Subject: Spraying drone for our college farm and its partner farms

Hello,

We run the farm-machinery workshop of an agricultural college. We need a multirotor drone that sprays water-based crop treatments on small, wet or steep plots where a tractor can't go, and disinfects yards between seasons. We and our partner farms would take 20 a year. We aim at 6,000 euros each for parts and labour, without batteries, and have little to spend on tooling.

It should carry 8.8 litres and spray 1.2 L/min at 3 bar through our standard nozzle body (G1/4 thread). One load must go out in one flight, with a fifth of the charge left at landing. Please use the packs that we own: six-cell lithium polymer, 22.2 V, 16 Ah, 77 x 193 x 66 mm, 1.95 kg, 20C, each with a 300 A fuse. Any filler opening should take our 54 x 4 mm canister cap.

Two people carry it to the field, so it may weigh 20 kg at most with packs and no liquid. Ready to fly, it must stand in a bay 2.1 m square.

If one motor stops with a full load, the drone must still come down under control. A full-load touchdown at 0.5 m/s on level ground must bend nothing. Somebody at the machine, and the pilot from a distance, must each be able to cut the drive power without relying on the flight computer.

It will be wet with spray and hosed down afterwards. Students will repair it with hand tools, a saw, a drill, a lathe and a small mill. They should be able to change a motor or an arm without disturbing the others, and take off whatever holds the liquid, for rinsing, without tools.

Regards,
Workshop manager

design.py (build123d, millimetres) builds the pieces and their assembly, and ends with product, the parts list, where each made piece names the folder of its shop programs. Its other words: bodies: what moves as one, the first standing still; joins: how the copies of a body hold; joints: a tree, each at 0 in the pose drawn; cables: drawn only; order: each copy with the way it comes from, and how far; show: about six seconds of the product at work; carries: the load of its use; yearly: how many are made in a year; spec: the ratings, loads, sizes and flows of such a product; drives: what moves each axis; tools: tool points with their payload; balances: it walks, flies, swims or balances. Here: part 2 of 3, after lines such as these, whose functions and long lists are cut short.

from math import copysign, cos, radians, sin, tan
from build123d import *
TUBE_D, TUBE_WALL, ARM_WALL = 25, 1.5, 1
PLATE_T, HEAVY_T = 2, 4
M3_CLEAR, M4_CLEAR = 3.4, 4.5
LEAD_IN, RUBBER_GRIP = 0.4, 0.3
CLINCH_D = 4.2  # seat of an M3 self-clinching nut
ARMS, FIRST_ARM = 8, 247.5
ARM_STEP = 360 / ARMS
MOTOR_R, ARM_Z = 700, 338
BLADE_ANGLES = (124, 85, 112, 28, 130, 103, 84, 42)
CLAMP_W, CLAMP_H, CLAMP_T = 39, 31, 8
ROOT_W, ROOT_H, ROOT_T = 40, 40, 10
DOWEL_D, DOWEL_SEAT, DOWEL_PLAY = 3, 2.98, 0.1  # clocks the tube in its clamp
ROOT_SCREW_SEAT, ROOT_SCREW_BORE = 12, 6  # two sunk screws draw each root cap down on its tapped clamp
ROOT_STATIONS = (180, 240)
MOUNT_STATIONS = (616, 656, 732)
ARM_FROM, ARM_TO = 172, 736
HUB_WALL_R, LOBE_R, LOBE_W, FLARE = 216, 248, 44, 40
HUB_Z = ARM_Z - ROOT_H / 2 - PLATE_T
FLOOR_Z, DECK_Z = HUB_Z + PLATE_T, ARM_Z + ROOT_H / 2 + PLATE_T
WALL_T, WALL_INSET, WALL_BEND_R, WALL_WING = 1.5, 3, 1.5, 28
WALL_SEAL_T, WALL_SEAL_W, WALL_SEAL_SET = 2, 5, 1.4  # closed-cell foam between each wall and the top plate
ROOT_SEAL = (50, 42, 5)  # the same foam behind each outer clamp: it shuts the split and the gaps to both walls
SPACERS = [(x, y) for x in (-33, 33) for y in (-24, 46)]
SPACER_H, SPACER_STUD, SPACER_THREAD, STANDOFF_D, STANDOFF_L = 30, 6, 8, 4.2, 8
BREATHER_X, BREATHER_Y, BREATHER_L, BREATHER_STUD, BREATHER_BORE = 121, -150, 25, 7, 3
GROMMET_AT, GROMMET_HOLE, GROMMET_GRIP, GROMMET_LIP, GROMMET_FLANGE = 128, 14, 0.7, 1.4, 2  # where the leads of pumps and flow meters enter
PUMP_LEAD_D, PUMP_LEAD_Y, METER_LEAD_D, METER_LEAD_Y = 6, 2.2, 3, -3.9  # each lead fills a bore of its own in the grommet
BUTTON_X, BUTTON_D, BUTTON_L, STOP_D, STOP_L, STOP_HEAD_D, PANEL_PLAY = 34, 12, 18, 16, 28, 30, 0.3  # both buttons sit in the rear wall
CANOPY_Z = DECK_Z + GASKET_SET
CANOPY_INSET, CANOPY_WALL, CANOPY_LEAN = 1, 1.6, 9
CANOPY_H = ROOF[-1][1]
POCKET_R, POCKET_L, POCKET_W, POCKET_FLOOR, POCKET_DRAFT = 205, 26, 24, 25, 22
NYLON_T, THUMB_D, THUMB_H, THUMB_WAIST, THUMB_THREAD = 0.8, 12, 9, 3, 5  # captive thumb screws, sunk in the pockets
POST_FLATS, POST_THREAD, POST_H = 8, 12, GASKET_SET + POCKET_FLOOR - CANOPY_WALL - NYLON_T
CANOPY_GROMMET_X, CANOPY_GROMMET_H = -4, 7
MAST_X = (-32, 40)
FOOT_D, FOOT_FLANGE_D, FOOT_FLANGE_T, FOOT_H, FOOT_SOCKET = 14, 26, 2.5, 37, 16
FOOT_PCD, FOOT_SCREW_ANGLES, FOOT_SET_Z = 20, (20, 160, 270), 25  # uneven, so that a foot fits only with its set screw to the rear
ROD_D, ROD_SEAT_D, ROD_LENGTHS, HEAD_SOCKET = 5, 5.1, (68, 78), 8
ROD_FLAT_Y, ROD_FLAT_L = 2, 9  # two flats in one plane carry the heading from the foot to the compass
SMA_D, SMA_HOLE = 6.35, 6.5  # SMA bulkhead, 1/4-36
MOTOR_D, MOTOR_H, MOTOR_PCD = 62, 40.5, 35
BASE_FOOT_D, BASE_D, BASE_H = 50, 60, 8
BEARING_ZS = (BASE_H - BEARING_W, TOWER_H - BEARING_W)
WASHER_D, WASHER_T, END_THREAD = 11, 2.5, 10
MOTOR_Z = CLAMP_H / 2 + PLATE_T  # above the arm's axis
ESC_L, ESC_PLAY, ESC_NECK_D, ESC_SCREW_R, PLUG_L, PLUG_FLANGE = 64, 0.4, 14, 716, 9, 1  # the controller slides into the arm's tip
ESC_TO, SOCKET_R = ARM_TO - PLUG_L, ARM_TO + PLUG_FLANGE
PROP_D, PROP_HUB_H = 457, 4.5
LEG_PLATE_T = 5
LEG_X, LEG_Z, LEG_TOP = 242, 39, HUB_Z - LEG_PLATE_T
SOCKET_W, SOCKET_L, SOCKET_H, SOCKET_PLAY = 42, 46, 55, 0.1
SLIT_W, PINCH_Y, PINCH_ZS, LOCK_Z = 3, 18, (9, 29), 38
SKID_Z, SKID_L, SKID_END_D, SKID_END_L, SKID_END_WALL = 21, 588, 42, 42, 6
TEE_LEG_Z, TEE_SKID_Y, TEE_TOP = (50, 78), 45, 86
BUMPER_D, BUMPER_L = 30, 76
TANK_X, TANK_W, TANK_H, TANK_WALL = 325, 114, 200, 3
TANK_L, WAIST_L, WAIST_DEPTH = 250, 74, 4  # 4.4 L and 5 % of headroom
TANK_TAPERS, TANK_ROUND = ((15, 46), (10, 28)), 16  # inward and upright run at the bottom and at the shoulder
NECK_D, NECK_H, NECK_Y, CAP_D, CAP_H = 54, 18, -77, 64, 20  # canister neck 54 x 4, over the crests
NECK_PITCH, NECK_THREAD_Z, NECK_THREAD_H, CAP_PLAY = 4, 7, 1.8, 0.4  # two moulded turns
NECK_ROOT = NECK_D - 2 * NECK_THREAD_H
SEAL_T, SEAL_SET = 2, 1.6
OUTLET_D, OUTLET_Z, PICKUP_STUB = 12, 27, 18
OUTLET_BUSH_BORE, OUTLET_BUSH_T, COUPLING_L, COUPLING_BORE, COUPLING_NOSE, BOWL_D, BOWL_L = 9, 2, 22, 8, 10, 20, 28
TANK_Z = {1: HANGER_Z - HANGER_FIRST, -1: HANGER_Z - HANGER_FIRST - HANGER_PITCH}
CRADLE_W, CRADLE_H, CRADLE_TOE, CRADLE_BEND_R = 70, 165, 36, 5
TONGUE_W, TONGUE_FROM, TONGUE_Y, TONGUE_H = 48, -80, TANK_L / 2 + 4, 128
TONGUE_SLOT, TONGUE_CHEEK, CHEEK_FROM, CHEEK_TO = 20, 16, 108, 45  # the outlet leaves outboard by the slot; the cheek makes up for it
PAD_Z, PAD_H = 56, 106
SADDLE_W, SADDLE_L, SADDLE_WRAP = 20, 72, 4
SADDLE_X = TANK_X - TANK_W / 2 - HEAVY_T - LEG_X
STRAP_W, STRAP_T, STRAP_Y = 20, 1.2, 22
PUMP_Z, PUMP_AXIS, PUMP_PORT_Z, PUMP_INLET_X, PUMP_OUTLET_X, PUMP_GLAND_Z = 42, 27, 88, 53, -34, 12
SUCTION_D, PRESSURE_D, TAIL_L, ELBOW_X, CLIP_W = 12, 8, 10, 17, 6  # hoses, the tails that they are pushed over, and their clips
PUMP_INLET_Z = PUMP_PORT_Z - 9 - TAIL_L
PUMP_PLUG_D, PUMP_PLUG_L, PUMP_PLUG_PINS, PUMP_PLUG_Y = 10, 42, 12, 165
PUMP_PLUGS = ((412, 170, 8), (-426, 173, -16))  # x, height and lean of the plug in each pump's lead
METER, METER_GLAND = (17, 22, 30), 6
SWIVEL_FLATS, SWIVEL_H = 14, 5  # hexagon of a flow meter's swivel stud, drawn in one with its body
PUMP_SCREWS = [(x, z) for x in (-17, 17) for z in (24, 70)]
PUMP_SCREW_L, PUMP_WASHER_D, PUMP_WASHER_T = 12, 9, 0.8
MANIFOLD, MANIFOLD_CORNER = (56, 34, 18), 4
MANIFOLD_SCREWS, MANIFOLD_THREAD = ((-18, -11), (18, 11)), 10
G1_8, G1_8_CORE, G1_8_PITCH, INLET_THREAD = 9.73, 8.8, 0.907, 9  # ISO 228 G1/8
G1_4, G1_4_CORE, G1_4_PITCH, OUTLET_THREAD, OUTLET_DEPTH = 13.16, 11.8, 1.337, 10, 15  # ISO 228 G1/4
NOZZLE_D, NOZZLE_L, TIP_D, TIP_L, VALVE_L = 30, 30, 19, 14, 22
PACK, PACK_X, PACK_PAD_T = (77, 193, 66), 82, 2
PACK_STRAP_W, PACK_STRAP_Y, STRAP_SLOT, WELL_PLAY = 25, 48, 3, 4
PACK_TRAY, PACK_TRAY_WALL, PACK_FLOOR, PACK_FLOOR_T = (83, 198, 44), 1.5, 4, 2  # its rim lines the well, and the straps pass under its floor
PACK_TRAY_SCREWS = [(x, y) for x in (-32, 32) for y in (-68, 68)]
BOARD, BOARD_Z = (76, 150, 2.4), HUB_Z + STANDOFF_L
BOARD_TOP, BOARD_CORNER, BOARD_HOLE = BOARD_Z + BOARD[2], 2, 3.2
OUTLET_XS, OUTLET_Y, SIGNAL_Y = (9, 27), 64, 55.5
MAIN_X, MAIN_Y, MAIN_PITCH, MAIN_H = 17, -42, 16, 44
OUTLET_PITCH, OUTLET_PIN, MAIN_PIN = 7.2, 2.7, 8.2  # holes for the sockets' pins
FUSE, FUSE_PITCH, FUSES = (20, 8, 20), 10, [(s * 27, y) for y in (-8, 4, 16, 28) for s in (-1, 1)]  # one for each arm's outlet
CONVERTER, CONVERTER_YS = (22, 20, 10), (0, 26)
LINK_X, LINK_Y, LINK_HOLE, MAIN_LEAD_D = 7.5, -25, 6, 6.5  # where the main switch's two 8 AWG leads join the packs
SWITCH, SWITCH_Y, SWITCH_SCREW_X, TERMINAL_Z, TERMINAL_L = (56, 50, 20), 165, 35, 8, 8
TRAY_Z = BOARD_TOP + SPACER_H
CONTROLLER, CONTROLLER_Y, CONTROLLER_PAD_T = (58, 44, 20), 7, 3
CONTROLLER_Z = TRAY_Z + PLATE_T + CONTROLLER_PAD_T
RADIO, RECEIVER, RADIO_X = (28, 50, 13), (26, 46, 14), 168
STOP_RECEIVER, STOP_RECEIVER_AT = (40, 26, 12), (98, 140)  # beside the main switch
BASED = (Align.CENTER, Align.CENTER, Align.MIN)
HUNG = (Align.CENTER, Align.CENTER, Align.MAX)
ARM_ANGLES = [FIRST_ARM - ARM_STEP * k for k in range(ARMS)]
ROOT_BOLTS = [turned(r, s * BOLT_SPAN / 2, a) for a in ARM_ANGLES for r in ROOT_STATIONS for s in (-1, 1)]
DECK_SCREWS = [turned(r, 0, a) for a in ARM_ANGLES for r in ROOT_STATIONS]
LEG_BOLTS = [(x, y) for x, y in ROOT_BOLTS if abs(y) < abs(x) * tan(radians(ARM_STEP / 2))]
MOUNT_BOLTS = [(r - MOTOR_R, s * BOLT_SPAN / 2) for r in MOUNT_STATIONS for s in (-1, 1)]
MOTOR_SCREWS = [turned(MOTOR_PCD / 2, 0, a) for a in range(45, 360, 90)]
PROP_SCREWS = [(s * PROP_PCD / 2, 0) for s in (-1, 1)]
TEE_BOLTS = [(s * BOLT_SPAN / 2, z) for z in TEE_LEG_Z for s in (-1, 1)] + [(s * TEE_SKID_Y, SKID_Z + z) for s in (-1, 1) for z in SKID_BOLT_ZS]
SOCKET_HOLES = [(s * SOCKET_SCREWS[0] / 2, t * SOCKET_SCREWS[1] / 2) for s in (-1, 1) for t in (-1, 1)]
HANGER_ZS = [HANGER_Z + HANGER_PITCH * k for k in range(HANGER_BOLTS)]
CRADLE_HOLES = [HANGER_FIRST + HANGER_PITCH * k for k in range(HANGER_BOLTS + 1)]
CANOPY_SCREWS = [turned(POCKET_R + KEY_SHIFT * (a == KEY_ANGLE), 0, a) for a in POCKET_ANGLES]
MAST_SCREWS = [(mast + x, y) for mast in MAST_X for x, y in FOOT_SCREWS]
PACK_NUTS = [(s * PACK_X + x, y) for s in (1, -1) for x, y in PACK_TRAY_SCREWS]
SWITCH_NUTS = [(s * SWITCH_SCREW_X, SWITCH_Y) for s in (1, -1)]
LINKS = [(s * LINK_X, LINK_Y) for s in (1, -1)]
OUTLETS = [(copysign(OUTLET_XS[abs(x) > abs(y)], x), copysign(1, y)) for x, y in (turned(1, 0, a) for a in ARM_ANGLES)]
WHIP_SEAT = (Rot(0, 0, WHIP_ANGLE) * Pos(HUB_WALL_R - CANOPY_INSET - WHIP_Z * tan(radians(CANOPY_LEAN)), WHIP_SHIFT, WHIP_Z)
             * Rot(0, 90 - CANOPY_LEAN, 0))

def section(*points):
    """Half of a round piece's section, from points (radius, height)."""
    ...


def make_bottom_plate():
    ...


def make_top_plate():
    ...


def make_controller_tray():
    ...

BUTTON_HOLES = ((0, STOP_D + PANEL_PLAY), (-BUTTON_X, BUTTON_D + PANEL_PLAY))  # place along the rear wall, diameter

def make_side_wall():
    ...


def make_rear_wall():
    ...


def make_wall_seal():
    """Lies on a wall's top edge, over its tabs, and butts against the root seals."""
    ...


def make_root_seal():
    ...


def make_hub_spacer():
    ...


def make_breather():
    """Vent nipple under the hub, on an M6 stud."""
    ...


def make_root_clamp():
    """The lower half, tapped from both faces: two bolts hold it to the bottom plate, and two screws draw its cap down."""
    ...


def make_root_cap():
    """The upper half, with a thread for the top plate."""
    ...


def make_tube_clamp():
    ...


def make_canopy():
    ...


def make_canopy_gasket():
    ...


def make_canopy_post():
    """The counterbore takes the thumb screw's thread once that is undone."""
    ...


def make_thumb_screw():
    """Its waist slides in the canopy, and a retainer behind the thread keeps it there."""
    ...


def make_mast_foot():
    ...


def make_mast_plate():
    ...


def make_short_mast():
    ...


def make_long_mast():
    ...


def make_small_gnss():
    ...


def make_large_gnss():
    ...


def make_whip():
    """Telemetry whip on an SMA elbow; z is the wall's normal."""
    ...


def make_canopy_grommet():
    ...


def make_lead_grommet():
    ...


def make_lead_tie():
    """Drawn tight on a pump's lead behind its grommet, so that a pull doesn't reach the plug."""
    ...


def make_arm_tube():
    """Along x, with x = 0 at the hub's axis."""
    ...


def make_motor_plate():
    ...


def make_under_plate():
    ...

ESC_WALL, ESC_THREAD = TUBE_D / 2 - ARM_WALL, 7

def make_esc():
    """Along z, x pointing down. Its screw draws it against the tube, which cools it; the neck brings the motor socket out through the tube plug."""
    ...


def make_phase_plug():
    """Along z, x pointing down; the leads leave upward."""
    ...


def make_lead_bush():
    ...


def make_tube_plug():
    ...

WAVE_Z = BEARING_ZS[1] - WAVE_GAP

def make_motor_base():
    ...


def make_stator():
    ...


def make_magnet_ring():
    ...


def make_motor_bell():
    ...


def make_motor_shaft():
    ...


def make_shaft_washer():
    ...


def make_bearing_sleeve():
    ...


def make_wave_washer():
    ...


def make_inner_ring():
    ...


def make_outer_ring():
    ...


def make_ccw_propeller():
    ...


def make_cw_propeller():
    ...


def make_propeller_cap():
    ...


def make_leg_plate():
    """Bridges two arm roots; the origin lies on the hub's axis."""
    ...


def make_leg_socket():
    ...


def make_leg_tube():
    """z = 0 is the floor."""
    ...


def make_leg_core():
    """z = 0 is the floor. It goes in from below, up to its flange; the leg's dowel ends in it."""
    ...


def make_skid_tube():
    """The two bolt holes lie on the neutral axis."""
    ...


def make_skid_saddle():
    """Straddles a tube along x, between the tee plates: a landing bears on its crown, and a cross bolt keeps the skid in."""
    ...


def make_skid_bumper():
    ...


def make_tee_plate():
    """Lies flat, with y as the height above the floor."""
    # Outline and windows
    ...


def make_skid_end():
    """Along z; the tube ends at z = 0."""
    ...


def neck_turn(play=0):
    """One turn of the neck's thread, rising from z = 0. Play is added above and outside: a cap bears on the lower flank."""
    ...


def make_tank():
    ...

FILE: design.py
def make_tank_cap():
    """The neck's rim lies at z = 0."""
    with BuildPart() as cap:
        with BuildSketch(Plane.XY.offset(4)):
            Circle(CAP_D / 2)
            with PolarLocations(CAP_D / 2 + 1.5, 18):
                Circle(2.8, mode=Mode.SUBTRACT)
        extrude(amount=-CAP_H)
        with Locations((0, 0, SEAL_SET)):
            Cylinder(NECK_ROOT / 2 + CAP_PLAY, CAP_H, rotation=(0, 0, 45), align=HUNG, mode=Mode.SUBTRACT)
        for k in range(-2, 2):
            add(Pos(0, 0, NECK_THREAD_Z - NECK_H + k * NECK_PITCH) * Rot(0, 0, 90) * neck_turn(CAP_PLAY), mode=Mode.SUBTRACT)
        Hole(0.75)
    return cap.part


def make_cap_seal():
    return ring(NECK_ROOT - 4 * TANK_WALL, NECK_ROOT + 2 * (CAP_PLAY + RUBBER_GRIP), SEAL_T)


def tongue_strips(side):
    """The tongue and its inboard cheek: where each begins on the floor, its height, its middle and its width."""
    return (TONGUE_FROM, TONGUE_H, 0, TONGUE_W), (CHEEK_FROM, CHEEK_TO, -side * (TONGUE_W + TONGUE_CHEEK) / 2, TONGUE_CHEEK)


def cradle(side):
    """side 1 is the right one. An upright toward the leg, a floor, and a tongue that turns up behind the tank for the pump."""
    back, bend = -side * TANK_W / 2, CRADLE_BEND_R
    with BuildPart() as part:
        with BuildSketch(Plane.XZ):
            with BuildLine():
                FilletPolyline((back, CRADLE_H), (back, 0), (side * CRADLE_TOE, 0), radius=bend)
                offset(amount=HEAVY_T, side=Side.RIGHT if side > 0 else Side.LEFT)
            make_face()
        extrude(amount=CRADLE_W / 2, both=True)
        for start, end, x, width in tongue_strips(side):
            with BuildSketch(Plane.YZ.offset(x)):
                with BuildLine():
                    FilletPolyline((start, 0), (TONGUE_Y, 0), (TONGUE_Y, end), radius=bend)
                    offset(amount=HEAVY_T, side=Side.RIGHT)
                make_face()
            extrude(amount=width / 2, both=True)
        with Locations(*[Pos(back, 0, z) * Rot(0, 90, 0) for z in CRADLE_HOLES], *[Pos(x, TONGUE_Y, PUMP_Z + z) * Rot(90, 0, 0) for x, z in PUMP_SCREWS]):
            Cylinder(M4_CLEAR / 2, 3 * HEAVY_T, mode=Mode.SUBTRACT)
        with BuildSketch(Plane.XZ.offset(-TONGUE_Y)), Locations((side * TONGUE_W / 2, OUTLET_Z)):
            SlotCenterToCenter(TONGUE_W, TONGUE_SLOT)
        extrude(amount=2 * HEAVY_T, both=True, mode=Mode.SUBTRACT)
    return part.part


def make_right_cradle():
    return cradle(1)


def make_left_cradle():
    return cradle(-1)


def make_tank_pad():
    """Fills the tank's waist, and so keeps the tank from sliding; lies flat, with y as the height."""
    with BuildPart() as pad:
        with BuildSketch():
            with Locations((0, PAD_Z + PAD_H / 2)):
                RectangleRounded(CRADLE_W, PAD_H, 3)
            with Locations(*[(0, z) for z in CRADLE_HOLES if z > PAD_Z]):
                Circle(5, mode=Mode.SUBTRACT)
        extrude(amount=WAIST_DEPTH)
    return pad.part


def make_saddle():
    """Between the leg, whose axis is z, and the cradle."""
    with BuildPart() as saddle:
        with BuildSketch():
            with Locations((SADDLE_X, 0)):
                Rectangle(SADDLE_X - TUBE_D / 2 + SADDLE_WRAP, SADDLE_W, align=(Align.MAX, Align.CENTER))
            Circle(TUBE_D / 2, mode=Mode.SUBTRACT)
        extrude(amount=SADDLE_L / 2, both=True)
        with Locations(*[Pos(0, 0, z - HANGER_ZS[1]) * Rot(0, 90, 0) for z in HANGER_ZS]):
            Hole(M4_CLEAR / 2)
    return saddle.part


def make_tank_strap():
    """Round the right tank's waist and its cradle."""
    back, waist = -TANK_W / 2 - HEAVY_T, TANK_W / 2 - WAIST_DEPTH
    (foot_in, foot_up), (top_in, top_up) = TANK_TAPERS
    with BuildSketch() as inside:
        Polygon((back, -HEAVY_T), (CRADLE_TOE, -HEAVY_T), (waist, foot_up - 6), (waist, TANK_H - top_up), (waist - top_in + 1.5, TANK_H - WAIST_DEPTH),
                (top_in - 1.5 - waist, TANK_H - WAIST_DEPTH), (back, CRADLE_H), align=None)
        fillet(inside.vertices().group_by(Axis.Y)[-1], 16)
        fillet(inside.vertices().sort_by_distance((back, 0, 0))[0], CRADLE_BEND_R + HEAVY_T)
    with BuildPart() as strap:
        with BuildSketch(Plane.XZ):
            offset(inside.sketch, STRAP_T)
            with Locations((waist + 2.5, TANK_H / 2 + 20)):
                Rectangle(4, 30)
            add(inside.sketch, mode=Mode.SUBTRACT)
        extrude(amount=STRAP_W / 2, both=True)
    return strap.part


STRAINER_Y = TONGUE_Y + HEAVY_T + PUMP_AXIS - TANK_L / 2


def make_outlet_bush():
    """Top-hat bush with a lip behind the tank's wall; z points out of the tank."""
    r, lip_z = OUTLET_D / 2 + RUBBER_GRIP, -TANK_WALL - 1
    with BuildPart() as bush:
        revolve(section((0, lip_z - 3), (5.5, lip_z - 3), (OUTLET_D / 2 + 0.8, lip_z), (r, lip_z), (r, 0), (8.5, 0), (8.5, OUTLET_BUSH_T), (0, OUTLET_BUSH_T)), Axis.Z)
        Hole(OUTLET_BUSH_BORE / 2)
    return bush.part


def make_tank_outlet():
    """Quick coupling, whose valve shuts when the strainer is drawn out. Its barb spreads the bush, and the stub takes the pick-up hose."""
    r, barb_z = OUTLET_BUSH_BORE / 2 + RUBBER_GRIP, -TANK_WALL - 4
    with BuildPart() as outlet:
        revolve(section((0, -PICKUP_STUB), (3.25, -PICKUP_STUB), (3.25, barb_z - 3), (r + 0.4, barb_z), (r, barb_z), (r, OUTLET_BUSH_T), (8, OUTLET_BUSH_T),
                        (8, COUPLING_L), (0, COUPLING_L)), Axis.Z)
        with Locations((0, 8, COUPLING_L - 1)):
            Box(10, 5, 8, align=HUNG)  # thumb latch: it faces down, away from the pump
        with Locations((0, 0, COUPLING_L)):
            CounterBoreHole(2.25, COUPLING_BORE / 2, COUPLING_NOSE + 0.5)
    return outlet.part


def make_strainer():
    """Elbow that plugs into the tank's outlet, with its mesh in a screw-off bowl; z points out of the tank, the hose tail along x."""
    nose, bowl_z = COUPLING_L - COUPLING_NOSE, STRAINER_Y + 13
    with BuildPart() as strainer:
        revolve(section((0, nose), (COUPLING_BORE / 2 - 0.5, nose), (COUPLING_BORE / 2, nose + 1), (COUPLING_BORE / 2, COUPLING_L), (7, COUPLING_L), (7, bowl_z - 3),
                        (BOWL_D / 2, bowl_z - 3), (BOWL_D / 2, bowl_z - 0.5), (8, bowl_z - 0.5), (8, bowl_z), (0, bowl_z)), Axis.Z)
        with BuildSketch(Plane.XY.offset(bowl_z)):
            Circle(BOWL_D / 2)
            with PolarLocations(BOWL_D / 2 + 1, 8):
                Circle(2, mode=Mode.SUBTRACT)
        extrude(amount=BOWL_L)
        with Locations(Pos(0, 0, STRAINER_Y) * Rot(0, 90, 0)):
            Cylinder(4.75, ELBOW_X, align=BASED)
            Cylinder(3.5, ELBOW_X, align=BASED, mode=Mode.SUBTRACT)
        with Locations((0, 0, bowl_z + BOWL_L - 2)):
            Cylinder(5.5, bowl_z + BOWL_L - COUPLING_L - 4, align=HUNG, mode=Mode.SUBTRACT)
            Cylinder(2.25, bowl_z + BOWL_L, align=HUNG, mode=Mode.SUBTRACT)
    return strainer.part


def pump_shaft(play=0):
    with BuildPart() as shaft:
        revolve(section((0, 0), (3, 0), (3, 14 - play), (14 + play, 14 - play), (14 + play, 54 + play), (3, 54 + play), (3, 66 - play),
                        (9 + play, 66 - play), (9 + play, 73 + play), (0, 73 + play)), Axis.Z)
    return shaft.part


def make_pump():
    """Upright, its shaft on z; the foot faces -y."""
    with BuildPart() as pump:
        revolve(section((0, 0), (19, 0), (21, 2), (21, 60), (23, 62), (23, 76), (0, 76)), Axis.Z)
        with BuildSketch(Plane.XY.offset(76)):
            RectangleRounded(48, 50, 10)
        extrude(amount=30)
        with Locations((0, 0, 106)):
            Cone(19, 14, 17, align=BASED)
        with Locations((0, -PUMP_AXIS, 16)):
            Box(46, 9, 62, align=(Align.CENTER, Align.MIN, Align.MIN))
        with Locations(*[Pos(x, -PUMP_AXIS, z) * Rot(90, 0, 0) for x, z in PUMP_SCREWS]):
            Hole(2, 8)
        with Locations(Pos(0, 0, PUMP_PORT_Z) * Rot(0, 90, 0)):
            Cylinder(6, PUMP_INLET_X, align=BASED)
            Cylinder(3.25, -PUMP_OUTLET_X, align=HUNG)
        with Locations((PUMP_INLET_X, 0, PUMP_PORT_Z + 7)):
            Cylinder(6.5, 16, align=HUNG)
            Cylinder(4.75, 16 + TAIL_L, align=HUNG)
        with Locations(Pos(0, 18, PUMP_GLAND_Z) * Rot(-90, 0, 0)):
            Cylinder(5, 9, align=BASED)
        add(pump_shaft(0.5), mode=Mode.SUBTRACT)
    return pump.part


def make_pump_screw():
    """M4, drawn in one with its captive washer, whose underside is z = 0"""
    with BuildPart() as screw:
        Cylinder(PUMP_WASHER_D / 2, PUMP_WASHER_T, align=BASED)
        with Locations((0, 0, PUMP_WASHER_T)):
            add(button_screw(4, PUMP_SCREW_L))
    return screw.part


def hose_clip(d):
    """One-ear clip, as pinched shut; its ear lies toward +y."""
    with BuildPart() as clip:
        Cylinder(d / 2 + 0.5, CLIP_W)
        with Locations((0, d / 2 + 1.5)):
            Box(5, 3, CLIP_W)
        Hole(d / 2)
    return clip.part


def make_suction_clip():
    return hose_clip(SUCTION_D)


def make_pressure_clip():
    return hose_clip(PRESSURE_D)


def make_pump_rotor():
    return pump_shaft()


def make_pump_plug():
    """Both halves of the plug in a pump's lead, mated"""
    r, end = PUMP_PLUG_D / 2, PUMP_PLUG_L / 2
    half = [(PUMP_LEAD_D / 2 + 0.5, end), (r - 0.5, end - 9), (r - 0.5, PUMP_PLUG_PINS / 2), (r + 0.5, PUMP_PLUG_PINS / 2)]
    with BuildPart() as plug:
        revolve(section((0, end), *half, *[(x, -z) for x, z in half[::-1]], (0, -end)), Axis.Z)
        with Locations((0, 0, end), Pos(0, 0, -end) * Rot(180, 0, 0)):
            Hole(PUMP_LEAD_D / 2, end - PUMP_PLUG_PINS / 2)
    return plug.part


def make_flow_meter():
    """Its stud is screwed tight into the manifold; the body then swivels to lie flat under the hub, with its lead along y. It takes the check valve."""
    with BuildPart() as meter:
        with BuildSketch():
            RegularPolygon(SWIVEL_FLATS / 2, 6, major_radius=False)
        extrude(amount=SWIVEL_H)
        with Locations((0, 0, SWIVEL_H)):
            add(block((*METER[:2], METER[2] - SWIVEL_H), 4))
        Cylinder(G1_8 / 2, 6, align=HUNG)
        with Locations(Pos(0, METER[1] / 2, METER[2] / 2) * Rot(-90, 0, 0)):
            Cylinder(3.5, METER_GLAND, align=BASED)
        with Locations((0, 0, METER[2])):
            Hole(G1_8 / 2, INLET_THREAD)
        Hole(2.5)
    return meter.part


def make_manifold():
    """Its top lies on z = 0."""
    length, width, height = MANIFOLD
    with BuildPart() as block:
        with BuildSketch():
            RectangleRounded(length, width, MANIFOLD_CORNER)
        extrude(amount=-height)
        with Locations(Pos(0, 0, -height / 2) * Rot(0, 90, 0)):
            Hole(G1_8_CORE / 2)
        with Locations(*[Pos(s * length / 2, 0, -height / 2) * Rot(0, s * 90, 0) for s in (-1, 1)]):
            Cylinder(G1_8 / 2, INLET_THREAD, align=HUNG, mode=Mode.SUBTRACT)
        with Locations((0, 0, -height)):
            Cylinder(G1_4 / 2, OUTLET_THREAD, align=BASED, mode=Mode.SUBTRACT)
            Cylinder(G1_4_CORE / 2, OUTLET_DEPTH, align=BASED, mode=Mode.SUBTRACT)
        with Locations(*MANIFOLD_SCREWS):
            Hole(1.65)
            Hole(2, MANIFOLD_THREAD)
    return block.part


def make_check_valve():
    with BuildPart() as valve:
        with BuildSketch():
            RegularPolygon(7, 6, major_radius=False)
        extrude(amount=6)
        Cylinder(6.8, VALVE_L - 2, align=BASED)
        Cylinder(5.5, VALVE_L, align=BASED)
        Cylinder(G1_8 / 2, 6, align=HUNG)
        Hole(2.5)
    return valve.part


def make_nozzle_body():
    r = NOZZLE_D / 2
    with BuildPart() as body:
        revolve(section((3, 6), (G1_4 / 2, 6), (G1_4 / 2, 0), (9, 0), (9, -7), (r - 2, -9), (r, -14), (r, -22), (r - 2, -26), (8, -NOZZLE_L),
                        (5, -NOZZLE_L), (5, -NOZZLE_L - 6), (3, -NOZZLE_L - 6)), Axis.Z)
        with Locations((0, 0, -18)), PolarLocations(r + 0.5, 8, 22.5):
            Cylinder(2, 22, mode=Mode.SUBTRACT)
    return body.part


def make_nozzle_tip():
    r = TIP_D / 2
    with BuildPart() as tip:
        revolve(section((5, 0), (7, 0), (7, -3), (r, -5), (r, 2 - TIP_L), (r - 2, -TIP_L), (2.5, -TIP_L), (0.75, 2 - TIP_L), (0.75, 3 - TIP_L), (3, -8), (5, -8)), Axis.Z)
    return tip.part


# ---------------------------------------------------------------- electrics

def block(size, corner):
    with BuildPart() as case:
        with BuildSketch():
            RectangleRounded(size[0], size[1], corner)
        extrude(amount=size[2])
    return case.part


def make_power_board():
    with BuildPart() as board:
        add(block(BOARD, BOARD_CORNER))
        with Locations(*SPACERS):
            Hole(BOARD_HOLE / 2)
        with Locations(*[(s * x, t * OUTLET_Y) for x in OUTLET_XS for s in (-1, 1) for t in (-1, 1)]), GridLocations(OUTLET_PITCH, 0, 2, 1):
            Hole(OUTLET_PIN / 2)
        with Locations((-MAIN_X, MAIN_Y), (MAIN_X, MAIN_Y)), GridLocations(MAIN_PITCH, 0, 2, 1):
            Hole(MAIN_PIN / 2)
        with Locations(*LINKS):
            Hole(LINK_HOLE / 2)
        with Locations(*FUSES), GridLocations(FUSE_PITCH, 0, 2, 1):
            Hole(OUTLET_PIN / 2)
    return board.part


def keyed(width, height):
    """A plug's nose, with two corners cut off as its key."""
    with BuildSketch() as nose:
        Rectangle(width, height)
        chamfer(nose.vertices().group_by(Axis.X)[0], height / 3.5)
    return nose.sketch


def make_outlet_socket():
    """XT60PW-F; its pins stand at y = 0, its nose points along y, and its cut corners lie at the minus pin."""
    with BuildPart() as socket:
        with Locations((0, 3, 0)):
            Box(15.6, 10, 8.4, align=BASED)
        with BuildSketch(Plane.XZ.offset(-8)), Locations((0, 4.2)):
            add(keyed(13.4, 6), rotation=180)
        extrude(amount=-7)
        with GridLocations(OUTLET_PITCH, 0, 2, 1):
            Cylinder(OUTLET_PIN / 2 - 0.1, BOARD[2] + 1, align=HUNG)
    return socket.part


def make_outlet_plug():
    with BuildPart() as plug:
        with Locations((0, 19, 4.2)):
            Box(15.6, 22, 8)
        with BuildSketch(Plane.XZ.offset(-8)), Locations((0, 4.2)):
            add(keyed(13.4, 6), rotation=180)
        extrude(amount=-7.5, mode=Mode.SUBTRACT)
    return plug.part


def make_main_socket():
    with BuildPart() as socket:
        add(block((32, 15, 10), 2))
        with BuildSketch(Plane.XY.offset(10)):
            add(keyed(29, 12))
        extrude(amount=12)
        with GridLocations(MAIN_PITCH, 0, 2, 1):
            Cylinder(MAIN_PIN / 2 - 0.1, BOARD[2] + 1, align=HUNG)
    return socket.part


def make_main_plug():
    with BuildPart() as plug:
        with Locations((0, 0, 10)):
            add(block((32, 15, MAIN_H - 10), 2))
        with BuildSketch(Plane.XY.offset(10)):
            add(keyed(29, 12))
        extrude(amount=12.5, mode=Mode.SUBTRACT)
    return plug.part


def make_arm_fuse():
    """Blade fuse, drawn in one with its holder."""
    with BuildPart() as fuse:
        add(block(FUSE, 1))
        with GridLocations(FUSE_PITCH, 0, 2, 1):
            Cylinder(OUTLET_PIN / 2 - 0.1, BOARD[2] + 1, align=HUNG)
    return fuse.part


def make_converter():
    return block(CONVERTER, 1)


def make_battery():
    with BuildPart() as pack:
        Box(*PACK, align=BASED)
        fillet(pack.edges().filter_by(Axis.Y), 4)
    return pack.part


def make_battery_tray():
    """Stops a pack on all four sides, keeps it off the top plate's edge, and anchors its straps inside the hub."""
    width, length, height = PACK_TRAY
    inside, under = (width - 2 * PACK_TRAY_WALL, length - 2 * PACK_TRAY_WALL), PACK_FLOOR - PACK_FLOOR_T
    with BuildPart() as tray:
        with BuildSketch():
            RectangleRounded(width, length, 3)
            RectangleRounded(*inside, 1.5, mode=Mode.SUBTRACT)
        extrude(amount=height)
        chamfer(tray.faces().sort_by(Axis.Z)[-1].inner_wires()[0].edges(), 0.7)
        with BuildSketch(Plane.XY.offset(under)):
            RectangleRounded(*inside, 1.5)
            with GridLocations(inside[0] - STRAP_SLOT, 2 * PACK_STRAP_Y, 2, 2):
                Rectangle(STRAP_SLOT, PACK_STRAP_W + 2, mode=Mode.SUBTRACT)
            with GridLocations(30, 0, 2, 1):
                RectangleRounded(22, 48, 6, mode=Mode.SUBTRACT)
        extrude(amount=PACK_FLOOR_T)
        with BuildSketch():  # ribs on both sides of each strap, and the screws' bosses
            with Locations(*[(0, s * y) for s in (-1, 1) for y in (PACK_STRAP_Y - PACK_STRAP_W / 2 - 5, PACK_TRAY_SCREWS[-1][1])]):
                Rectangle(inside[0], 3)
            with Locations(*PACK_TRAY_SCREWS):
                Rectangle(inside[0] - 2 * PACK_TRAY_SCREWS[-1][0], 12)
        extrude(amount=under)
        with Locations(*[(x, y, PACK_FLOOR) for x, y in PACK_TRAY_SCREWS]):
            CounterBoreHole(M3_CLEAR / 2, 3.25, PACK_FLOOR_T)
        with BuildSketch(Plane.YZ), Locations((0, height / 2 + 2)):
            RectangleRounded(48, 20, 6)
        extrude(amount=width, both=True, mode=Mode.SUBTRACT)
    return tray.part


def make_battery_pad():
    return block((PACK[0] - 5, PACK[1] - 5, PACK_PAD_T), 5)


def make_battery_strap():
    """Round a pack and the floor of its tray, whose underside is z = 0."""
    height = PACK_FLOOR_T + PACK_PAD_T + PACK[2]
    with BuildSketch() as inside:
        Rectangle(PACK[0], height, align=(Align.CENTER, Align.MIN))
        fillet(inside.vertices().group_by(Axis.Y)[-1], 4)
    with BuildPart() as strap:
        with BuildSketch(Plane.XZ):
            offset(inside.sketch, STRAP_T)
            add(inside.sketch, mode=Mode.SUBTRACT)
        extrude(amount=PACK_STRAP_W / 2, both=True)
    return strap.part


def cased(size):
    with BuildPart() as case:
        add(block(size, 3))
        chamfer(case.faces().sort_by(Axis.Z)[-1].edges(), 1)
    return case.part


def make_flight_controller():
    return cased(CONTROLLER)


def make_controller_pad():
    return block((*CONTROLLER[:2], CONTROLLER_PAD_T), 3)


def make_radio():
    return cased(RADIO)


def make_receiver():
    return cased(RECEIVER)


def make_stop_receiver():
    return cased(STOP_RECEIVER)


def make_main_switch():
    """Its base plate passes its heat to the top plate; both terminals face -y."""
    with BuildPart() as switch:
        add(cased(SWITCH))
        add(block((2 * SWITCH_SCREW_X + 10, 16, PLATE_T), 3))
        with GridLocations(2 * SWITCH_SCREW_X, 0, 2, 1):
            Hole(M3_CLEAR / 2)
        with Locations(*[Pos(x, -SWITCH[1] / 2, TERMINAL_Z) * Rot(90, 0, 0) for x, _ in LINKS]):
            Cylinder(5, TERMINAL_L, align=BASED)
    return switch.part


def make_stop_button():
    r = STOP_HEAD_D / 2
    with BuildPart() as switch:
        revolve(section((0, -STOP_L), (7.5, -STOP_L), (7.5, -10), (STOP_D / 2, -10), (STOP_D / 2, 0), (10, 0), (10, 8), (7, 8), (7, 12), (r, 12), (r, 17), (r - 4, 20),
                        (0, 21)), Axis.Z)
    return switch.part


def make_arming_button():
    with BuildPart() as switch:
        revolve(section((0, -BUTTON_L), (5, -BUTTON_L), (5, -10), (BUTTON_D / 2, -10), (BUTTON_D / 2, 0), (8, 0), (7, 2), (4.5, 2), (4.5, 4), (0, 4)), Axis.Z)
    return switch.part


# ---------------------------------------------------------------- standard parts

def ring(bore, outside, height):
    with BuildPart() as part:
        Cylinder(outside / 2, height, align=BASED)
        Hole(bore / 2)
    return part.part


def button_screw(d, length):
    """ISO 7380."""
    head_r, head_h, key = 0.95 * d, 0.55 * d, {3: 2, 4: 2.5}[d]
    with BuildPart() as screw:
        revolve(section((0, -length), (0.38 * d, -length), (d / 2, 0.12 * d - length), (d / 2, 0), (head_r, 0), (head_r, 0.15 * head_h),
                        (0.8 * head_r, 0.62 * head_h), (0.45 * head_r, head_h), (0, head_h)), Axis.Z)
        with BuildSketch(Plane.XY.offset(head_h)):
            RegularPolygon(key / 2, 6, major_radius=False)
        extrude(amount=-0.65 * head_h, mode=Mode.SUBTRACT)
    return screw.part


def cap_screw(d, length):
    """ISO 4762."""
    head_r, key = {3: (2.75, 2.5), 4: (3.5, 3)}[d]
    with BuildPart() as screw:
        revolve(section((0, -length), (0.38 * d, -length), (d / 2, 0.12 * d - length), (d / 2, 0), (head_r, 0), (head_r, 0.9 * d), (head_r - 0.1 * d, d), (0, d)), Axis.Z)
        with BuildSketch(Plane.XY.offset(d)):
            RegularPolygon(key / 2, 6, major_radius=False)
        extrude(amount=-0.55 * d, mode=Mode.SUBTRACT)
    return screw.part


def nut(d, flats, height, collar=0):
    with BuildPart() as part:
        with BuildSketch():
            RegularPolygon(flats / 2, 6, major_radius=False)
        extrude(amount=height)
        if collar:
            Cylinder(0.47 * flats, height + collar, align=BASED)
        Hole(d / 2)
    return part.part


def set_screw(d, length):
    """ISO 4026."""
    with BuildPart() as screw:
        revolve(section((0, -length), (0.38 * d, -length), (d / 2, 0.12 * d - length), (d / 2, 0), (0, 0)), Axis.Z)
        with BuildSketch():
            RegularPolygon(d / 4, 6, major_radius=False)
        extrude(amount=-0.65 * d, mode=Mode.SUBTRACT)
    return screw.part


def clinch_nut():
    """M3."""
    with BuildPart() as part:
        Cylinder(3.15, 1.5, align=BASED)
        Cylinder(CLINCH_D / 2, 0.9, align=HUNG)
        Hole(1.5)
    return part.part


def dowel(d, length):
    with BuildPart() as pin:
        Cylinder(d / 2, length, align=BASED)
        chamfer(pin.edges().filter_by(GeomType.CIRCLE), 0.1 * d)
    return pin.part


# ---------------------------------------------------------------- places

FLIP = Rot(180, 0, 0)
SIDES = (1, -1)
arms = [Rot(0, 0, a) * Pos(0, 0, ARM_Z) for a in ARM_ANGLES]
motors = [arm * Pos(MOTOR_R, 0, MOTOR_Z) for arm in arms]
rotors = [motor * Rot(0, 0, blade - a) for motor, blade, a in zip(motors, BLADE_ANGLES, ARM_ANGLES)]
legs = [Rot(0, 0, 90 - 90 * s) * Pos(LEG_X, 0, 0) for s in SIDES]  # x points outboard
sockets = [Pos(s * LEG_X, 0, LEG_TOP - SOCKET_H) for s in SIDES]
tanks = [Pos(s * TANK_X, 0, TANK_Z[s]) for s in SIDES]
cradles = [tank * Rot(0, 0, 90 - 90 * s) for tank, s in zip(tanks, SIDES)]  # x points outboard
pumps = [tank * Pos(0, TONGUE_Y + HEAVY_T + PUMP_AXIS, PUMP_Z) for tank in tanks]
elbows = [tank * Pos(ELBOW_X, TANK_L / 2 + STRAINER_Y, OUTLET_Z) * Rot(0, 90, 0) for tank in tanks]  # the three hose tails: z points out of each tip
inlets = [pump * Pos(PUMP_INLET_X, 0, PUMP_INLET_Z) * Rot(0, 180, 0) for pump in pumps]
deliveries = [pump * Pos(PUMP_OUTLET_X, 0, PUMP_PORT_Z) * Rot(0, -90, 0) for pump in pumps]
tank_outlets = [tank * Pos(0, TANK_L / 2, OUTLET_Z) * Rot(-90, 0, 0) for tank in tanks]
pump_plugs = [Pos(x, PUMP_PLUG_Y, z) * Rot(0, lean, 0) for x, z, lean in PUMP_PLUGS]
walls = [Rot(0, 0, 90 + ARM_STEP * k) * Pos(HUB_WALL_R - WALL_INSET, 0, FLOOR_Z) for k in range(ARMS)]  # the rear one first
stop_seat, button_seat = (walls[0] * Pos(0, y, ROOT_H / 2) * Rot(0, 90, 0) for y, _ in BUTTON_HOLES)
pack_trays = [Pos(s * PACK_X, 0, FLOOR_Z) for s in SIDES]
main_switch = Pos(0, SWITCH_Y, DECK_Z)
canopy = Pos(0, 0, CANOPY_Z)
feet = [canopy * Pos(x, 0, CANOPY_H) for x in MAST_X]
heads = [foot * Pos(0, 0, FOOT_H - FOOT_SOCKET + length - HEAD_SOCKET) for foot, length in zip(feet, ROD_LENGTHS)]
manifold = Pos(0, 0, HUB_Z)
meters = [manifold * Pos(s * MANIFOLD[0] / 2, 0, -MANIFOLD[2] / 2) * Rot(0, s * 90, 0) for s in SIDES]
valves = [meter * Pos(0, 0, METER[2]) for meter in meters]
nozzle = manifold * Pos(0, 0, -MANIFOLD[2])
outlets = [Pos(x, end * OUTLET_Y, BOARD_TOP) * Rot(0, 0, 90 - 90 * end) for x, end in OUTLETS]
mains = [Pos(s * MAIN_X, MAIN_Y, BOARD_TOP) for s in SIDES]
plain_bolts = [xy for xy in ROOT_BOLTS if xy not in LEG_BOLTS]

if __name__ == "__main__":
    side_wall, spacer, breather, root_clamp, tube_clamp = make_side_wall(), make_hub_spacer(), make_breather(), make_root_clamp(), make_tube_clamp()
    post, mast_foot, lead_grommet, lead_tie = make_canopy_post(), make_mast_foot(), make_lead_grommet(), make_lead_tie()
    arm_tube, motor_plate, under_plate, esc, tube_plug = make_arm_tube(), make_motor_plate(), make_under_plate(), make_esc(), make_tube_plug()
    base, stator, magnet_ring, bell, shaft = make_motor_base(), make_stator(), make_magnet_ring(), make_motor_bell(), make_motor_shaft()
    shaft_washer, inner_ring, outer_ring = make_shaft_washer(), make_inner_ring(), make_outer_ring()
    ccw, cw, propeller_cap = make_ccw_propeller(), make_cw_propeller(), make_propeller_cap()
    leg_plate, leg_socket, leg_tube, skid_tube = make_leg_plate(), make_leg_socket(), make_leg_tube(), make_skid_tube()
    tee_plate, skid_end, saddle, tank_pad, tank_strap = make_tee_plate(), make_skid_end(), make_saddle(), make_tank_pad(), make_tank_strap()
    tank_shell, tank_cap, strainer, pump_case, pump_rotor = make_tank(), make_tank_cap(), make_strainer(), make_pump(), make_pump_rotor()
    cap_seal, phase_plug, lead_bush, sleeve, leg_core = make_cap_seal(), make_phase_plug(), make_lead_bush(), make_bearing_sleeve(), make_leg_core()
    suction_clip, pressure_clip = make_suction_clip(), make_pressure_clip()
    check_valve, battery, battery_pad, battery_strap = make_check_valve(), make_battery(), make_battery_pad(), make_battery_strap()
    outlet_socket, outlet_plug, main_socket, main_plug = make_outlet_socket(), make_outlet_plug(), make_main_socket(), make_main_plug()
    root_cap, root_seal, wall_seal, thumb_screw, wave_washer = make_root_cap(), make_root_seal(), make_wall_seal(), make_thumb_screw(), make_wave_washer()
    skid_saddle, bumper, outlet_bush, tank_outlet = make_skid_saddle(), make_skid_bumper(), make_outlet_bush(), make_tank_outlet()
    flow_meter, pump_plug, pump_screw, battery_tray = make_flow_meter(), make_pump_plug(), make_pump_screw(), make_battery_tray()
    arm_fuse, converter = make_arm_fuse(), make_converter()
    m3 = {length: button_screw(3, length) for length in (6, 8, 12, 14)}
    m3_cap = {length: cap_screw(3, length) for length in (10, 16, 20, 40)}
    m4 = {length: button_screw(4, length) for length in (8, 10, 12, 35, 40, 45)}
    m3_nut, m4_nut, m6_nut = nut(3, 5.5, 2.4, 1.6), nut(4, 7, 3.2, 1.8), nut(6, 10, 3)
    root_dowel, mount_dowel = dowel(DOWEL_D, 10), dowel(DOWEL_D, 6)
    standoff, m3_clinch, m3_set = ring(3, STANDOFF_D, STANDOFF_L), clinch_nut(), set_screw(3, 5)
    m4_washer, retainer = ring(4.3, 9, NYLON_T), ring(THUMB_WAIST + 0.4, 9, NYLON_T)
    assembly = Compound(children=[
        Pos(0, 0, HUB_Z) * make_bottom_plate(),  # Bottom plate-1
        Pos(0, 0, DECK_Z - PLATE_T) * make_top_plate(),  # Top plate-1
        walls[0] * make_rear_wall(),  # Rear wall-1
        *[wall * side_wall for wall in walls[1:]],  # Side wall
        *[wall * Pos(0, 0, ROOT_H - WALL_SEAL_T) * wall_seal for wall in walls],  # Wall seal
        *[arm * Pos(r, 0, 0) * FLIP * root_clamp for arm in arms for r in ROOT_STATIONS],  # Root clamp
        *[arm * Pos(r, 0, 0) * root_cap for arm in arms for r in ROOT_STATIONS],  # Root cap
        *[arm * Pos(ROOT_STATIONS[1] - ROOT_T / 2 - ROOT_SEAL[2], 0, 0) * Plane.YZ.location * root_seal for arm in arms],  # Root seal
        *[arm * Pos(ROOT_STATIONS[0], 0, -ROOT_H / 2) * root_dowel for arm in arms],  # Root dowel
        *[Pos(x, y, HUB_Z) * FLIP * m3_cap[10] for x, y in plain_bolts],  # Root bolt
        *[Pos(x, y, LEG_TOP) * FLIP * m3_cap[16] for x, y in LEG_BOLTS],  # Leg plate bolt
        *[Pos(x, y, ARM_Z + ROOT_SCREW_SEAT) * m3_cap[20] for x, y in ROOT_BOLTS],  # Root screw
        *[Pos(x, y, DECK_Z) * m4[8] for x, y in DECK_SCREWS],  # Deck screw
        *[Pos(x, y, HUB_Z) * standoff for x, y in SPACERS],  # Standoff
        *[Pos(x, y, BOARD_TOP) * spacer for x, y in SPACERS],  # Hub spacer

        Pos(0, 0, TRAY_Z) * make_controller_tray(),  # Controller tray-1
        *[Pos(x, y, TRAY_Z + PLATE_T) * m3[8] for x, y in SPACERS],  # Tray screw
        *[Pos(s * BREATHER_X, BREATHER_Y, HUB_Z) * breather for s in SIDES],  # Breather
        *[Pos(s * BREATHER_X, BREATHER_Y, FLOOR_Z) * m6_nut for s in SIDES],  # Breather nut
        *[Pos(s * GROMMET_AT, GROMMET_AT, HUB_Z) * lead_grommet for s in SIDES],  # Lead grommet
        *[Pos(s * GROMMET_AT, GROMMET_AT + PUMP_LEAD_Y, FLOOR_Z + 3) * Rot(0, 0, 90) * lead_tie for s in SIDES],  # Lead tie
        canopy * Pos(CANOPY_GROMMET_X, 0, CANOPY_H - CANOPY_WALL) * make_canopy_grommet(),  # Canopy grommet-1
        Pos(0, 0, DECK_Z) * make_canopy_gasket(),  # Canopy gasket-1
        canopy * make_canopy(),  # Canopy-1
        *[Pos(x, y, DECK_Z) * post for x, y in CANOPY_SCREWS],  # Canopy post
        *[Pos(x, y, DECK_Z - PLATE_T) * FLIP * m4[10] for x, y in CANOPY_SCREWS],  # Post screw
        *[canopy * Pos(x, y, POCKET_FLOOR) * m4_washer for x, y in CANOPY_SCREWS],  # Canopy washer
        *[canopy * Pos(x, y, POCKET_FLOOR + NYLON_T) * thumb_screw for x, y in CANOPY_SCREWS],  # Canopy screw
        *[Pos(x, y, DECK_Z + POST_H) * retainer for x, y in CANOPY_SCREWS],  # Screw retainer
        *[foot * mast_foot for foot in feet],  # Mast foot
        canopy * Pos(0, 0, CANOPY_H - CANOPY_WALL - PLATE_T) * make_mast_plate(),  # Mast plate-1
        *[canopy * Pos(x, y, CANOPY_H + FOOT_FLANGE_T) * m3[12] for x, y in MAST_SCREWS],  # Mast screw
        *[canopy * Pos(x, y, CANOPY_H - CANOPY_WALL - PLATE_T) * FLIP * m3_nut for x, y in MAST_SCREWS],  # Mast nut
        *[foot * Pos(0, ROD_FLAT_Y + 5, FOOT_SET_Z) * Rot(-90, 0, 0) * m3_set for foot in feet],  # Mast set screw
        feet[0] * Pos(0, 0, FOOT_H - FOOT_SOCKET) * make_short_mast(),  # Short mast-1
        feet[1] * Pos(0, 0, FOOT_H - FOOT_SOCKET) * make_long_mast(),  # Long mast-1
        heads[0] * make_small_gnss(),  # Small GNSS head-1
        heads[1] * make_large_gnss(),  # Large GNSS head-1
        canopy * WHIP_SEAT * make_whip(),  # Whip antenna-1
        canopy * WHIP_SEAT * Pos(0, 0, -CANOPY_WALL) * FLIP * nut(SMA_D, 9, 2),  # Whip nut-1
        *[arm * arm_tube for arm in arms],  # Arm tube
        *[arm * Pos(r, 0, 0) * half * tube_clamp for arm in arms for half in (FLIP, Pos()) for r in MOUNT_STATIONS],  # Tube clamp
        *[arm * Pos(MOUNT_STATIONS[0], 0, -CLAMP_H / 2) * mount_dowel for arm in arms],  # Mount dowel
        *[motor * Pos(0, 0, -PLATE_T) * motor_plate for motor in motors],  # Motor plate
        *[motor * Pos(0, 0, -2 * MOTOR_Z) * under_plate for motor in motors],  # Under plate
        *[motor * Pos(x, y, 0) * m3_cap[40] for motor in motors for x, y in MOUNT_BOLTS],  # Mount bolt
        *[motor * Pos(x, y, -2 * MOTOR_Z) * FLIP * m3_nut for motor in motors for x, y in MOUNT_BOLTS],  # Mount nut
        *[arm * Pos(ESC_TO, 0, 0) * Rot(0, 90, 0) * esc for arm in arms],  # Speed controller
        *[arm * Pos(ESC_SCREW_R, 0, -TUBE_D / 2) * FLIP * m3[6] for arm in arms],  # Controller screw
        *[arm * Pos(SOCKET_R, 0, 0) * Rot(0, 90, 0) * phase_plug for arm in arms],  # Phase plug
        *[arm * Pos(ARM_FROM, 0, 0) * Rot(0, -90, 0) * lead_bush for arm in arms],  # Lead bush
        *[arm * Pos(ARM_TO, 0, 0) * Rot(0, 90, 0) * tube_plug for arm in arms],  # Tube plug
        *[motor * base for motor in motors],  # Motor base
        *[motor * Pos(x, y, -PLATE_T) * FLIP * m3[8] for motor in motors for x, y in MOTOR_SCREWS],  # Motor screw
        *[motor * stator for motor in motors],  # Stator
        *[motor * Pos(0, 0, z) * outer_ring for motor in motors for z in BEARING_ZS],  # Bearing outer ring
        *[rotor * Pos(0, 0, z) * inner_ring for rotor in rotors for z in BEARING_ZS],  # Bearing inner ring
        *[motor * Pos(0, 0, WAVE_Z) * wave_washer for motor in motors],  # Wave washer
        *[rotor * Pos(0, 0, BASE_H) * sleeve for rotor in rotors],  # Bearing sleeve
        *[rotor * shaft for rotor in rotors],  # Motor shaft
        *[rotor * bell for rotor in rotors],  # Motor bell
        *[rotor * magnet_ring for rotor in rotors],  # Magnet ring
        *[rotor * Pos(0, 0, BEARING_ZS[0] - WASHER_T) * shaft_washer for rotor in rotors],  # Shaft washer
        *[rotor * Pos(0, 0, BEARING_ZS[0] - WASHER_T) * FLIP * m4[10] for rotor in rotors],  # Shaft screw
        *[rotor * Pos(0, 0, MOTOR_H) * ccw for rotor in rotors[0::2]],  # CCW propeller
        *[rotor * Pos(0, 0, MOTOR_H) * cw for rotor in rotors[1::2]],  # CW propeller
        *[rotor * Pos(0, 0, MOTOR_H + PROP_HUB_H) * propeller_cap for rotor in rotors],  # Propeller cap
        *[rotor * Pos(x, y, MOTOR_H + PROP_HUB_H + PLATE_T) * m3[14] for rotor in rotors for x, y in PROP_SCREWS],  # Propeller screw
        *[leg * Pos(-LEG_X, 0, LEG_TOP) * leg_plate for leg in legs],  # Leg plate
        *[socket * leg_socket for socket in sockets],  # Leg socket
        *[socket * Pos(x, y, SOCKET_H + LEG_PLATE_T) * m4[12] for socket in sockets for x, y in SOCKET_HOLES],  # Socket screw
        *[socket * Pos(SOCKET_W / 2, PINCH_Y, z) * Rot(0, 90, 0) * m4[35] for socket in sockets for z in PINCH_ZS],  # Pinch screw
        *[socket * Pos(SOCKET_W / 2, 0, LOCK_Z) * Rot(0, 90, 0) * m4[40] for socket in sockets],  # Lock screw
        *[leg * leg_tube for leg in legs],  # Leg tube
        *[leg * leg_core for leg in legs],  # Leg core
        *[leg * Pos(0, 0, SKID_Z) * skid_tube for leg in legs],  # Skid tube
        *[leg * Pos(0, 0, z) * Rot(0, s * 90, 0) * tube_clamp for leg in legs for s in (-1, 1) for z in TEE_LEG_Z],  # Tube clamp
        *[leg * Pos(-CLAMP_H / 2, 0, TEE_LEG_Z[0]) * Rot(0, 90, 0) * mount_dowel for leg in legs],  # Leg dowel
        *[leg * Pos(0, s * TEE_SKID_Y, SKID_Z) * Rot(0, 0, 90) * skid_saddle for leg in legs for s in SIDES],  # Skid saddle
        *[leg * Pos(0, BUMPER_L / 2, SKID_Z) * Rot(90, 0, 0) * bumper for leg in legs],  # Skid bumper
        *[leg * Pos(x, 0, 0) * Plane.YZ.location * tee_plate for leg in legs for x in (-MOTOR_Z, CLAMP_H / 2)],  # Tee plate
        *[leg * Pos(MOTOR_Z, y, z) * Rot(0, 90, 0) * m3_cap[40] for leg in legs for y, z in TEE_BOLTS],  # Tee bolt
        *[leg * Pos(-MOTOR_Z, y, z) * Rot(0, -90, 0) * m3_nut for leg in legs for y, z in TEE_BOLTS],  # Tee nut
        *[leg * Pos(0, s * SKID_L / 2, SKID_Z) * Rot(-s * 90, 0, 0) * skid_end for leg in legs for s in SIDES],  # Skid end
        *[leg * Pos(0, 0, HANGER_ZS[1]) * saddle for leg in legs],  # Saddle
        tanks[0] * make_right_cradle(),  # Right cradle-1
        tanks[1] * make_left_cradle(),  # Left cradle-1
        *[leg * Pos(SADDLE_X + HEAVY_T, 0, z) * Rot(0, 90, 0) * m4[45] for leg in legs for z in HANGER_ZS],  # Hanger bolt
        *[leg * Pos(-TUBE_D / 2, 0, z) * Rot(0, -90, 0) * m4_nut for leg in legs for z in HANGER_ZS],  # Hanger nut
        *[place * Pos(-TANK_W / 2, 0, 0) * Plane.YZ.location * tank_pad for place in cradles],  # Tank pad
        *[tank * tank_shell for tank in tanks],  # Tank
        *[tank * Pos(0, NECK_Y, TANK_H + NECK_H) * tank_cap for tank in tanks],  # Tank cap
        *[tank * Pos(0, NECK_Y, TANK_H + NECK_H + SEAL_SET - SEAL_T) * cap_seal for tank in tanks],  # Cap seal
        *[place * Pos(0, s * STRAP_Y, 0) * tank_strap for place in cradles for s in SIDES],  # Tank strap
        *[place * outlet_bush for place in tank_outlets],  # Outlet bush
        *[place * tank_outlet for place in tank_outlets],  # Tank outlet
        *[place * strainer for place in tank_outlets],  # Strainer
        *[place * pump_plug for place in pump_plugs],  # Pump plug
        *[pump * pump_case for pump in pumps],  # Pump
        *[pump * pump_rotor for pump in pumps],  # Pump rotor
        *[pump * Pos(x, -PUMP_AXIS - HEAVY_T, z) * Rot(90, 0, 0) * pump_screw for pump in pumps for x, z in PUMP_SCREWS],  # Pump screw
        *[tail * Pos(0, 0, -TAIL_L / 2) * suction_clip for tail in elbows + inlets],  # Suction clip
        *[tail * Pos(0, 0, -TAIL_L / 2) * pressure_clip for tail in deliveries],  # Pressure clip
        manifold * make_manifold(),  # Manifold-1
        *[Pos(x, y, FLOOR_Z) * m4[10] for x, y in MANIFOLD_SCREWS],  # Manifold screw
        *[meter * flow_meter for meter in meters],  # Flow meter
        *[valve * check_valve for valve in valves],  # Check valve
        nozzle * make_nozzle_body(),  # Nozzle body-1
        nozzle * Pos(0, 0, -NOZZLE_L) * make_nozzle_tip(),  # Nozzle tip-1
        Pos(0, 0, BOARD_Z) * make_power_board(),  # Power board-1
        *[Pos(x, y, BOARD_TOP) * arm_fuse for x, y in FUSES],  # Arm fuse
        *[Pos(0, y, BOARD_TOP) * converter for y in CONVERTER_YS],  # Converter
        *[outlet * outlet_socket for outlet in outlets],  # Outlet socket
        *[outlet * outlet_plug for outlet in outlets],  # Outlet plug
        *[main * main_socket for main in mains],  # Main socket
        *[main * main_plug for main in mains],  # Main plug
        *[tray * battery_tray for tray in pack_trays],  # Battery tray
        *[Pos(x, y, HUB_Z) * FLIP * m3_clinch for x, y in PACK_NUTS],  # Battery tray nut
        *[Pos(x, y, FLOOR_Z + PACK_FLOOR - PACK_FLOOR_T) * m3[6] for x, y in PACK_NUTS],  # Battery tray screw
        *[tray * Pos(0, 0, PACK_FLOOR) * battery_pad for tray in pack_trays],  # Battery pad
        *[tray * Pos(0, 0, PACK_FLOOR + PACK_PAD_T) * battery for tray in pack_trays],  # Battery
        *[tray * Pos(0, s * PACK_STRAP_Y, PACK_FLOOR - PACK_FLOOR_T) * battery_strap for tray in pack_trays for s in SIDES],  # Battery strap
        Pos(0, CONTROLLER_Y, TRAY_Z + PLATE_T) * make_controller_pad(),  # Controller pad-1
        Pos(0, CONTROLLER_Y, CONTROLLER_Z) * make_flight_controller(),  # Flight controller-1
        Pos(RADIO_X, 0, DECK_Z) * make_radio(),  # Telemetry radio-1
        Pos(-RADIO_X, 0, DECK_Z) * make_receiver(),  # Receiver-1
        Pos(*STOP_RECEIVER_AT, DECK_Z) * make_stop_receiver(),  # Stop receiver-1
        main_switch * make_main_switch(),  # Main switch-1
        *[Pos(x, y, DECK_Z - PLATE_T) * FLIP * m3_clinch for x, y in SWITCH_NUTS],  # Switch nut
        *[Pos(x, y, DECK_Z + PLATE_T) * m3[6] for x, y in SWITCH_NUTS],  # Switch screw
        stop_seat * make_stop_button(),  # Stop button-1
        stop_seat * Pos(0, 0, -WALL_T) * FLIP * nut(STOP_D, 19, 3),  # Stop nut-1
        button_seat * make_arming_button(),  # Arming button-1
        button_seat * Pos(0, 0, -WALL_T) * FLIP * nut(BUTTON_D, 15, 2.5),  # Button nut-1
    ])


# ---------------------------------------------------------------- product

def named(piece, first=1, count=1):
    """The names of count copies, from number first on."""
    return [f"{piece}-{n}" for n in range(first, first + count)]


def of(piece, k, each=1):
    """The copies that belong to arm or side k, which has each of them."""
    return named(piece, k * each + 1, each)


def made(piece, material, finish, **more):
    return {piece: {"folder": piece.lower().replace(" ", "_"), "material": material, "finish": finish, **more}}


def bought(piece, name, finish=None, grams=None, material=None, **more):
    return {piece: {"bought": name, **{k: v for k, v in (("finish", finish), ("grams", grams), ("material", material)) if v}, **more}}


def thread(male, d, pitch, start, end):
    return {"male": male, "d": d, "pitch": pitch, "from": list(start), "to": list(end)}


def at(place, x=0, y=0, z=0):
    return tuple((place * Pos(x, y, z)).position)


def way(place, x, y, z):
    return [round(v, 6) for v in Vector(at(place, x, y, z)) - place.position]


ALU, BLACK, PLASTIC, STEEL = "aluminium 6061-T6", "#17181a anodised", "#1b1c1e plastic", "blackened steel"
ROD_ALLOY = "aluminium 7075-T6"
A2 = "stainless steel 304"  # screws, nuts and clips, which the spray wets
MOTOR_KIT = "frameless outer-rotor brushless motor kit 5214, 220 rpm/V, 44 V 1400 W peak"
PUMP_UNIT = "brushless motor with self-priming diaphragm metering head, relief bypass and controller, 12-14S 44 V 60 W, 1.3 L/min, 3.5 bar, IP67"
pieces = {
    **made("Bottom plate", ALU, BLACK), **made("Top plate", ALU, BLACK), **made("Side wall", "aluminium 5052-H32", BLACK),
    **made("Rear wall", "aluminium 5052-H32", BLACK), **made("Wall seal", "foam", "black foam"), **made("Root seal", "foam", "black foam"),
    **made("Root clamp", ALU, BLACK), **made("Root cap", ALU, BLACK), **made("Tube clamp", ALU, BLACK), **made("Arm tube", ALU, "#26282c anodised"),
    **made("Controller tray", ALU, BLACK), **made("Breather", ALU, "aluminium"),
    **made("Canopy", "ASA", "#242322 plastic"), **made("Canopy gasket", "foam", "black foam"), **made("Canopy post", "stainless steel 303", "stainless steel"),
    **made("Mast foot", ALU, BLACK), **made("Mast plate", ALU, BLACK), **made("Short mast", ROD_ALLOY, BLACK), **made("Long mast", ROD_ALLOY, BLACK),
    **made("Motor plate", ALU, BLACK), **made("Under plate", ALU, BLACK), **made("Propeller cap", ALU, BLACK),
    **made("Motor base", ALU, BLACK), **made("Motor bell", ALU, BLACK), **made("Motor shaft", "stainless steel 303", "stainless steel"),
    **made("Shaft washer", "stainless steel 303", "stainless steel"), **made("Bearing sleeve", ALU, "aluminium"), **made("Leg core", "PA12", PLASTIC),
    **made("Leg plate", ALU, BLACK), **made("Leg socket", ALU, BLACK), **made("Leg tube", ALU, BLACK), **made("Skid tube", ALU, "#26282c anodised"),
    **made("Tee plate", ALU, BLACK), **made("Skid saddle", ALU, BLACK), **made("Saddle", "PA12", PLASTIC),
    **made("Right cradle", "aluminium 5052-H32", "aluminium"), **made("Left cradle", "aluminium 5052-H32", "aluminium"),
    **made("Tank pad", "rubber EPDM", "black rubber"),
    **made("Cap seal", "rubber EPDM", "black rubber"), **made("Tank", "HDPE", "#b5e3dc plastic"),
    **made("Manifold", "acetal (POM)", PLASTIC), **made("Power board", "FR4", "green"),
    **made("Battery tray", "PA12", PLASTIC), **made("Battery pad", "foam", "black foam"), **made("Controller pad", "foam", "black foam"),
    **bought("Stator", MOTOR_KIT, "copper", 150, "electrical steel M270-35A"), **bought("Magnet ring", MOTOR_KIT, "steel", 68, "steel"),
    **bought("Bearing outer ring", "BEARING 698"), **bought("Bearing inner ring", "BEARING 698"),
    **bought("Wave washer", "wave spring washer for 698 bearings, three waves, 0.2 thick, 1.05 free, 20 N at 0.6", "stainless steel", 0.2, "stainless spring steel 301", flexible=True),
    **bought("CCW propeller", "carbon propeller 18 x 6.1 in, anticlockwise", "#4a4746 plastic", 38, "carbon composite"),
    **bought("CW propeller", "carbon propeller 18 x 6.1 in, clockwise", "#4a4746 plastic", 38, "carbon composite"),
    **bought("Speed controller", "potted in-tube sensorless speed controller with motor socket, 6-14S, 40 A, 60 A peak", "aluminium", 48, "aluminium",
             threads=[thread(False, 3, 0.5, (ESC_WALL, 0, ESC_SCREW_R - ESC_TO), (ESC_WALL - ESC_THREAD, 0, ESC_SCREW_R - ESC_TO))]),
    **bought("Phase plug", "keyed and sealed three-pole elbow plug, 30 A, 60 A peak", PLASTIC, 4, "PA6"),
    **bought("Lead bush", "open rubber bush for 25 x 1 tube", "black rubber", 1, "rubber EPDM"),
    **bought("Hub spacer", f"hexagon spacer M3 x {SPACER_H}, male and female", "brass", 6, "brass",
             threads=[thread(True, 3, 0.5, (0, 0, 0), (0, 0, -SPACER_STUD)), thread(False, 3, 0.5, (0, 0, SPACER_H), (0, 0, SPACER_H - SPACER_THREAD))]),
    **bought("Tube plug", "rubber end plug for 25 x 1 tube, with a 14 mm bore", "black rubber", 3, "rubber EPDM"),
    **bought("Skid end", "rubber skid end 42 mm for 25 mm tube", "black rubber", 42, "rubber EPDM"),
    **bought("Skid bumper", f"rubber sleeve {TUBE_D} x {BUMPER_D} x {BUMPER_L}", "black rubber", 20, "rubber EPDM"),
    **bought("Canopy grommet", "slit sealing grommet for a 14 mm hole in 1.6 mm sheet, two bores for 3.5 and 5.2 mm leads", "black rubber", 2, "rubber EPDM"),
    **bought("Lead grommet", "slit sealing grommet for a 14 mm hole in 2 mm sheet, two bores for 3 and 6 mm leads", "black rubber", 1, "rubber EPDM"),
    **bought("Lead tie", "cable tie 3.6 mm", PLASTIC, 0.3, "PA6"),
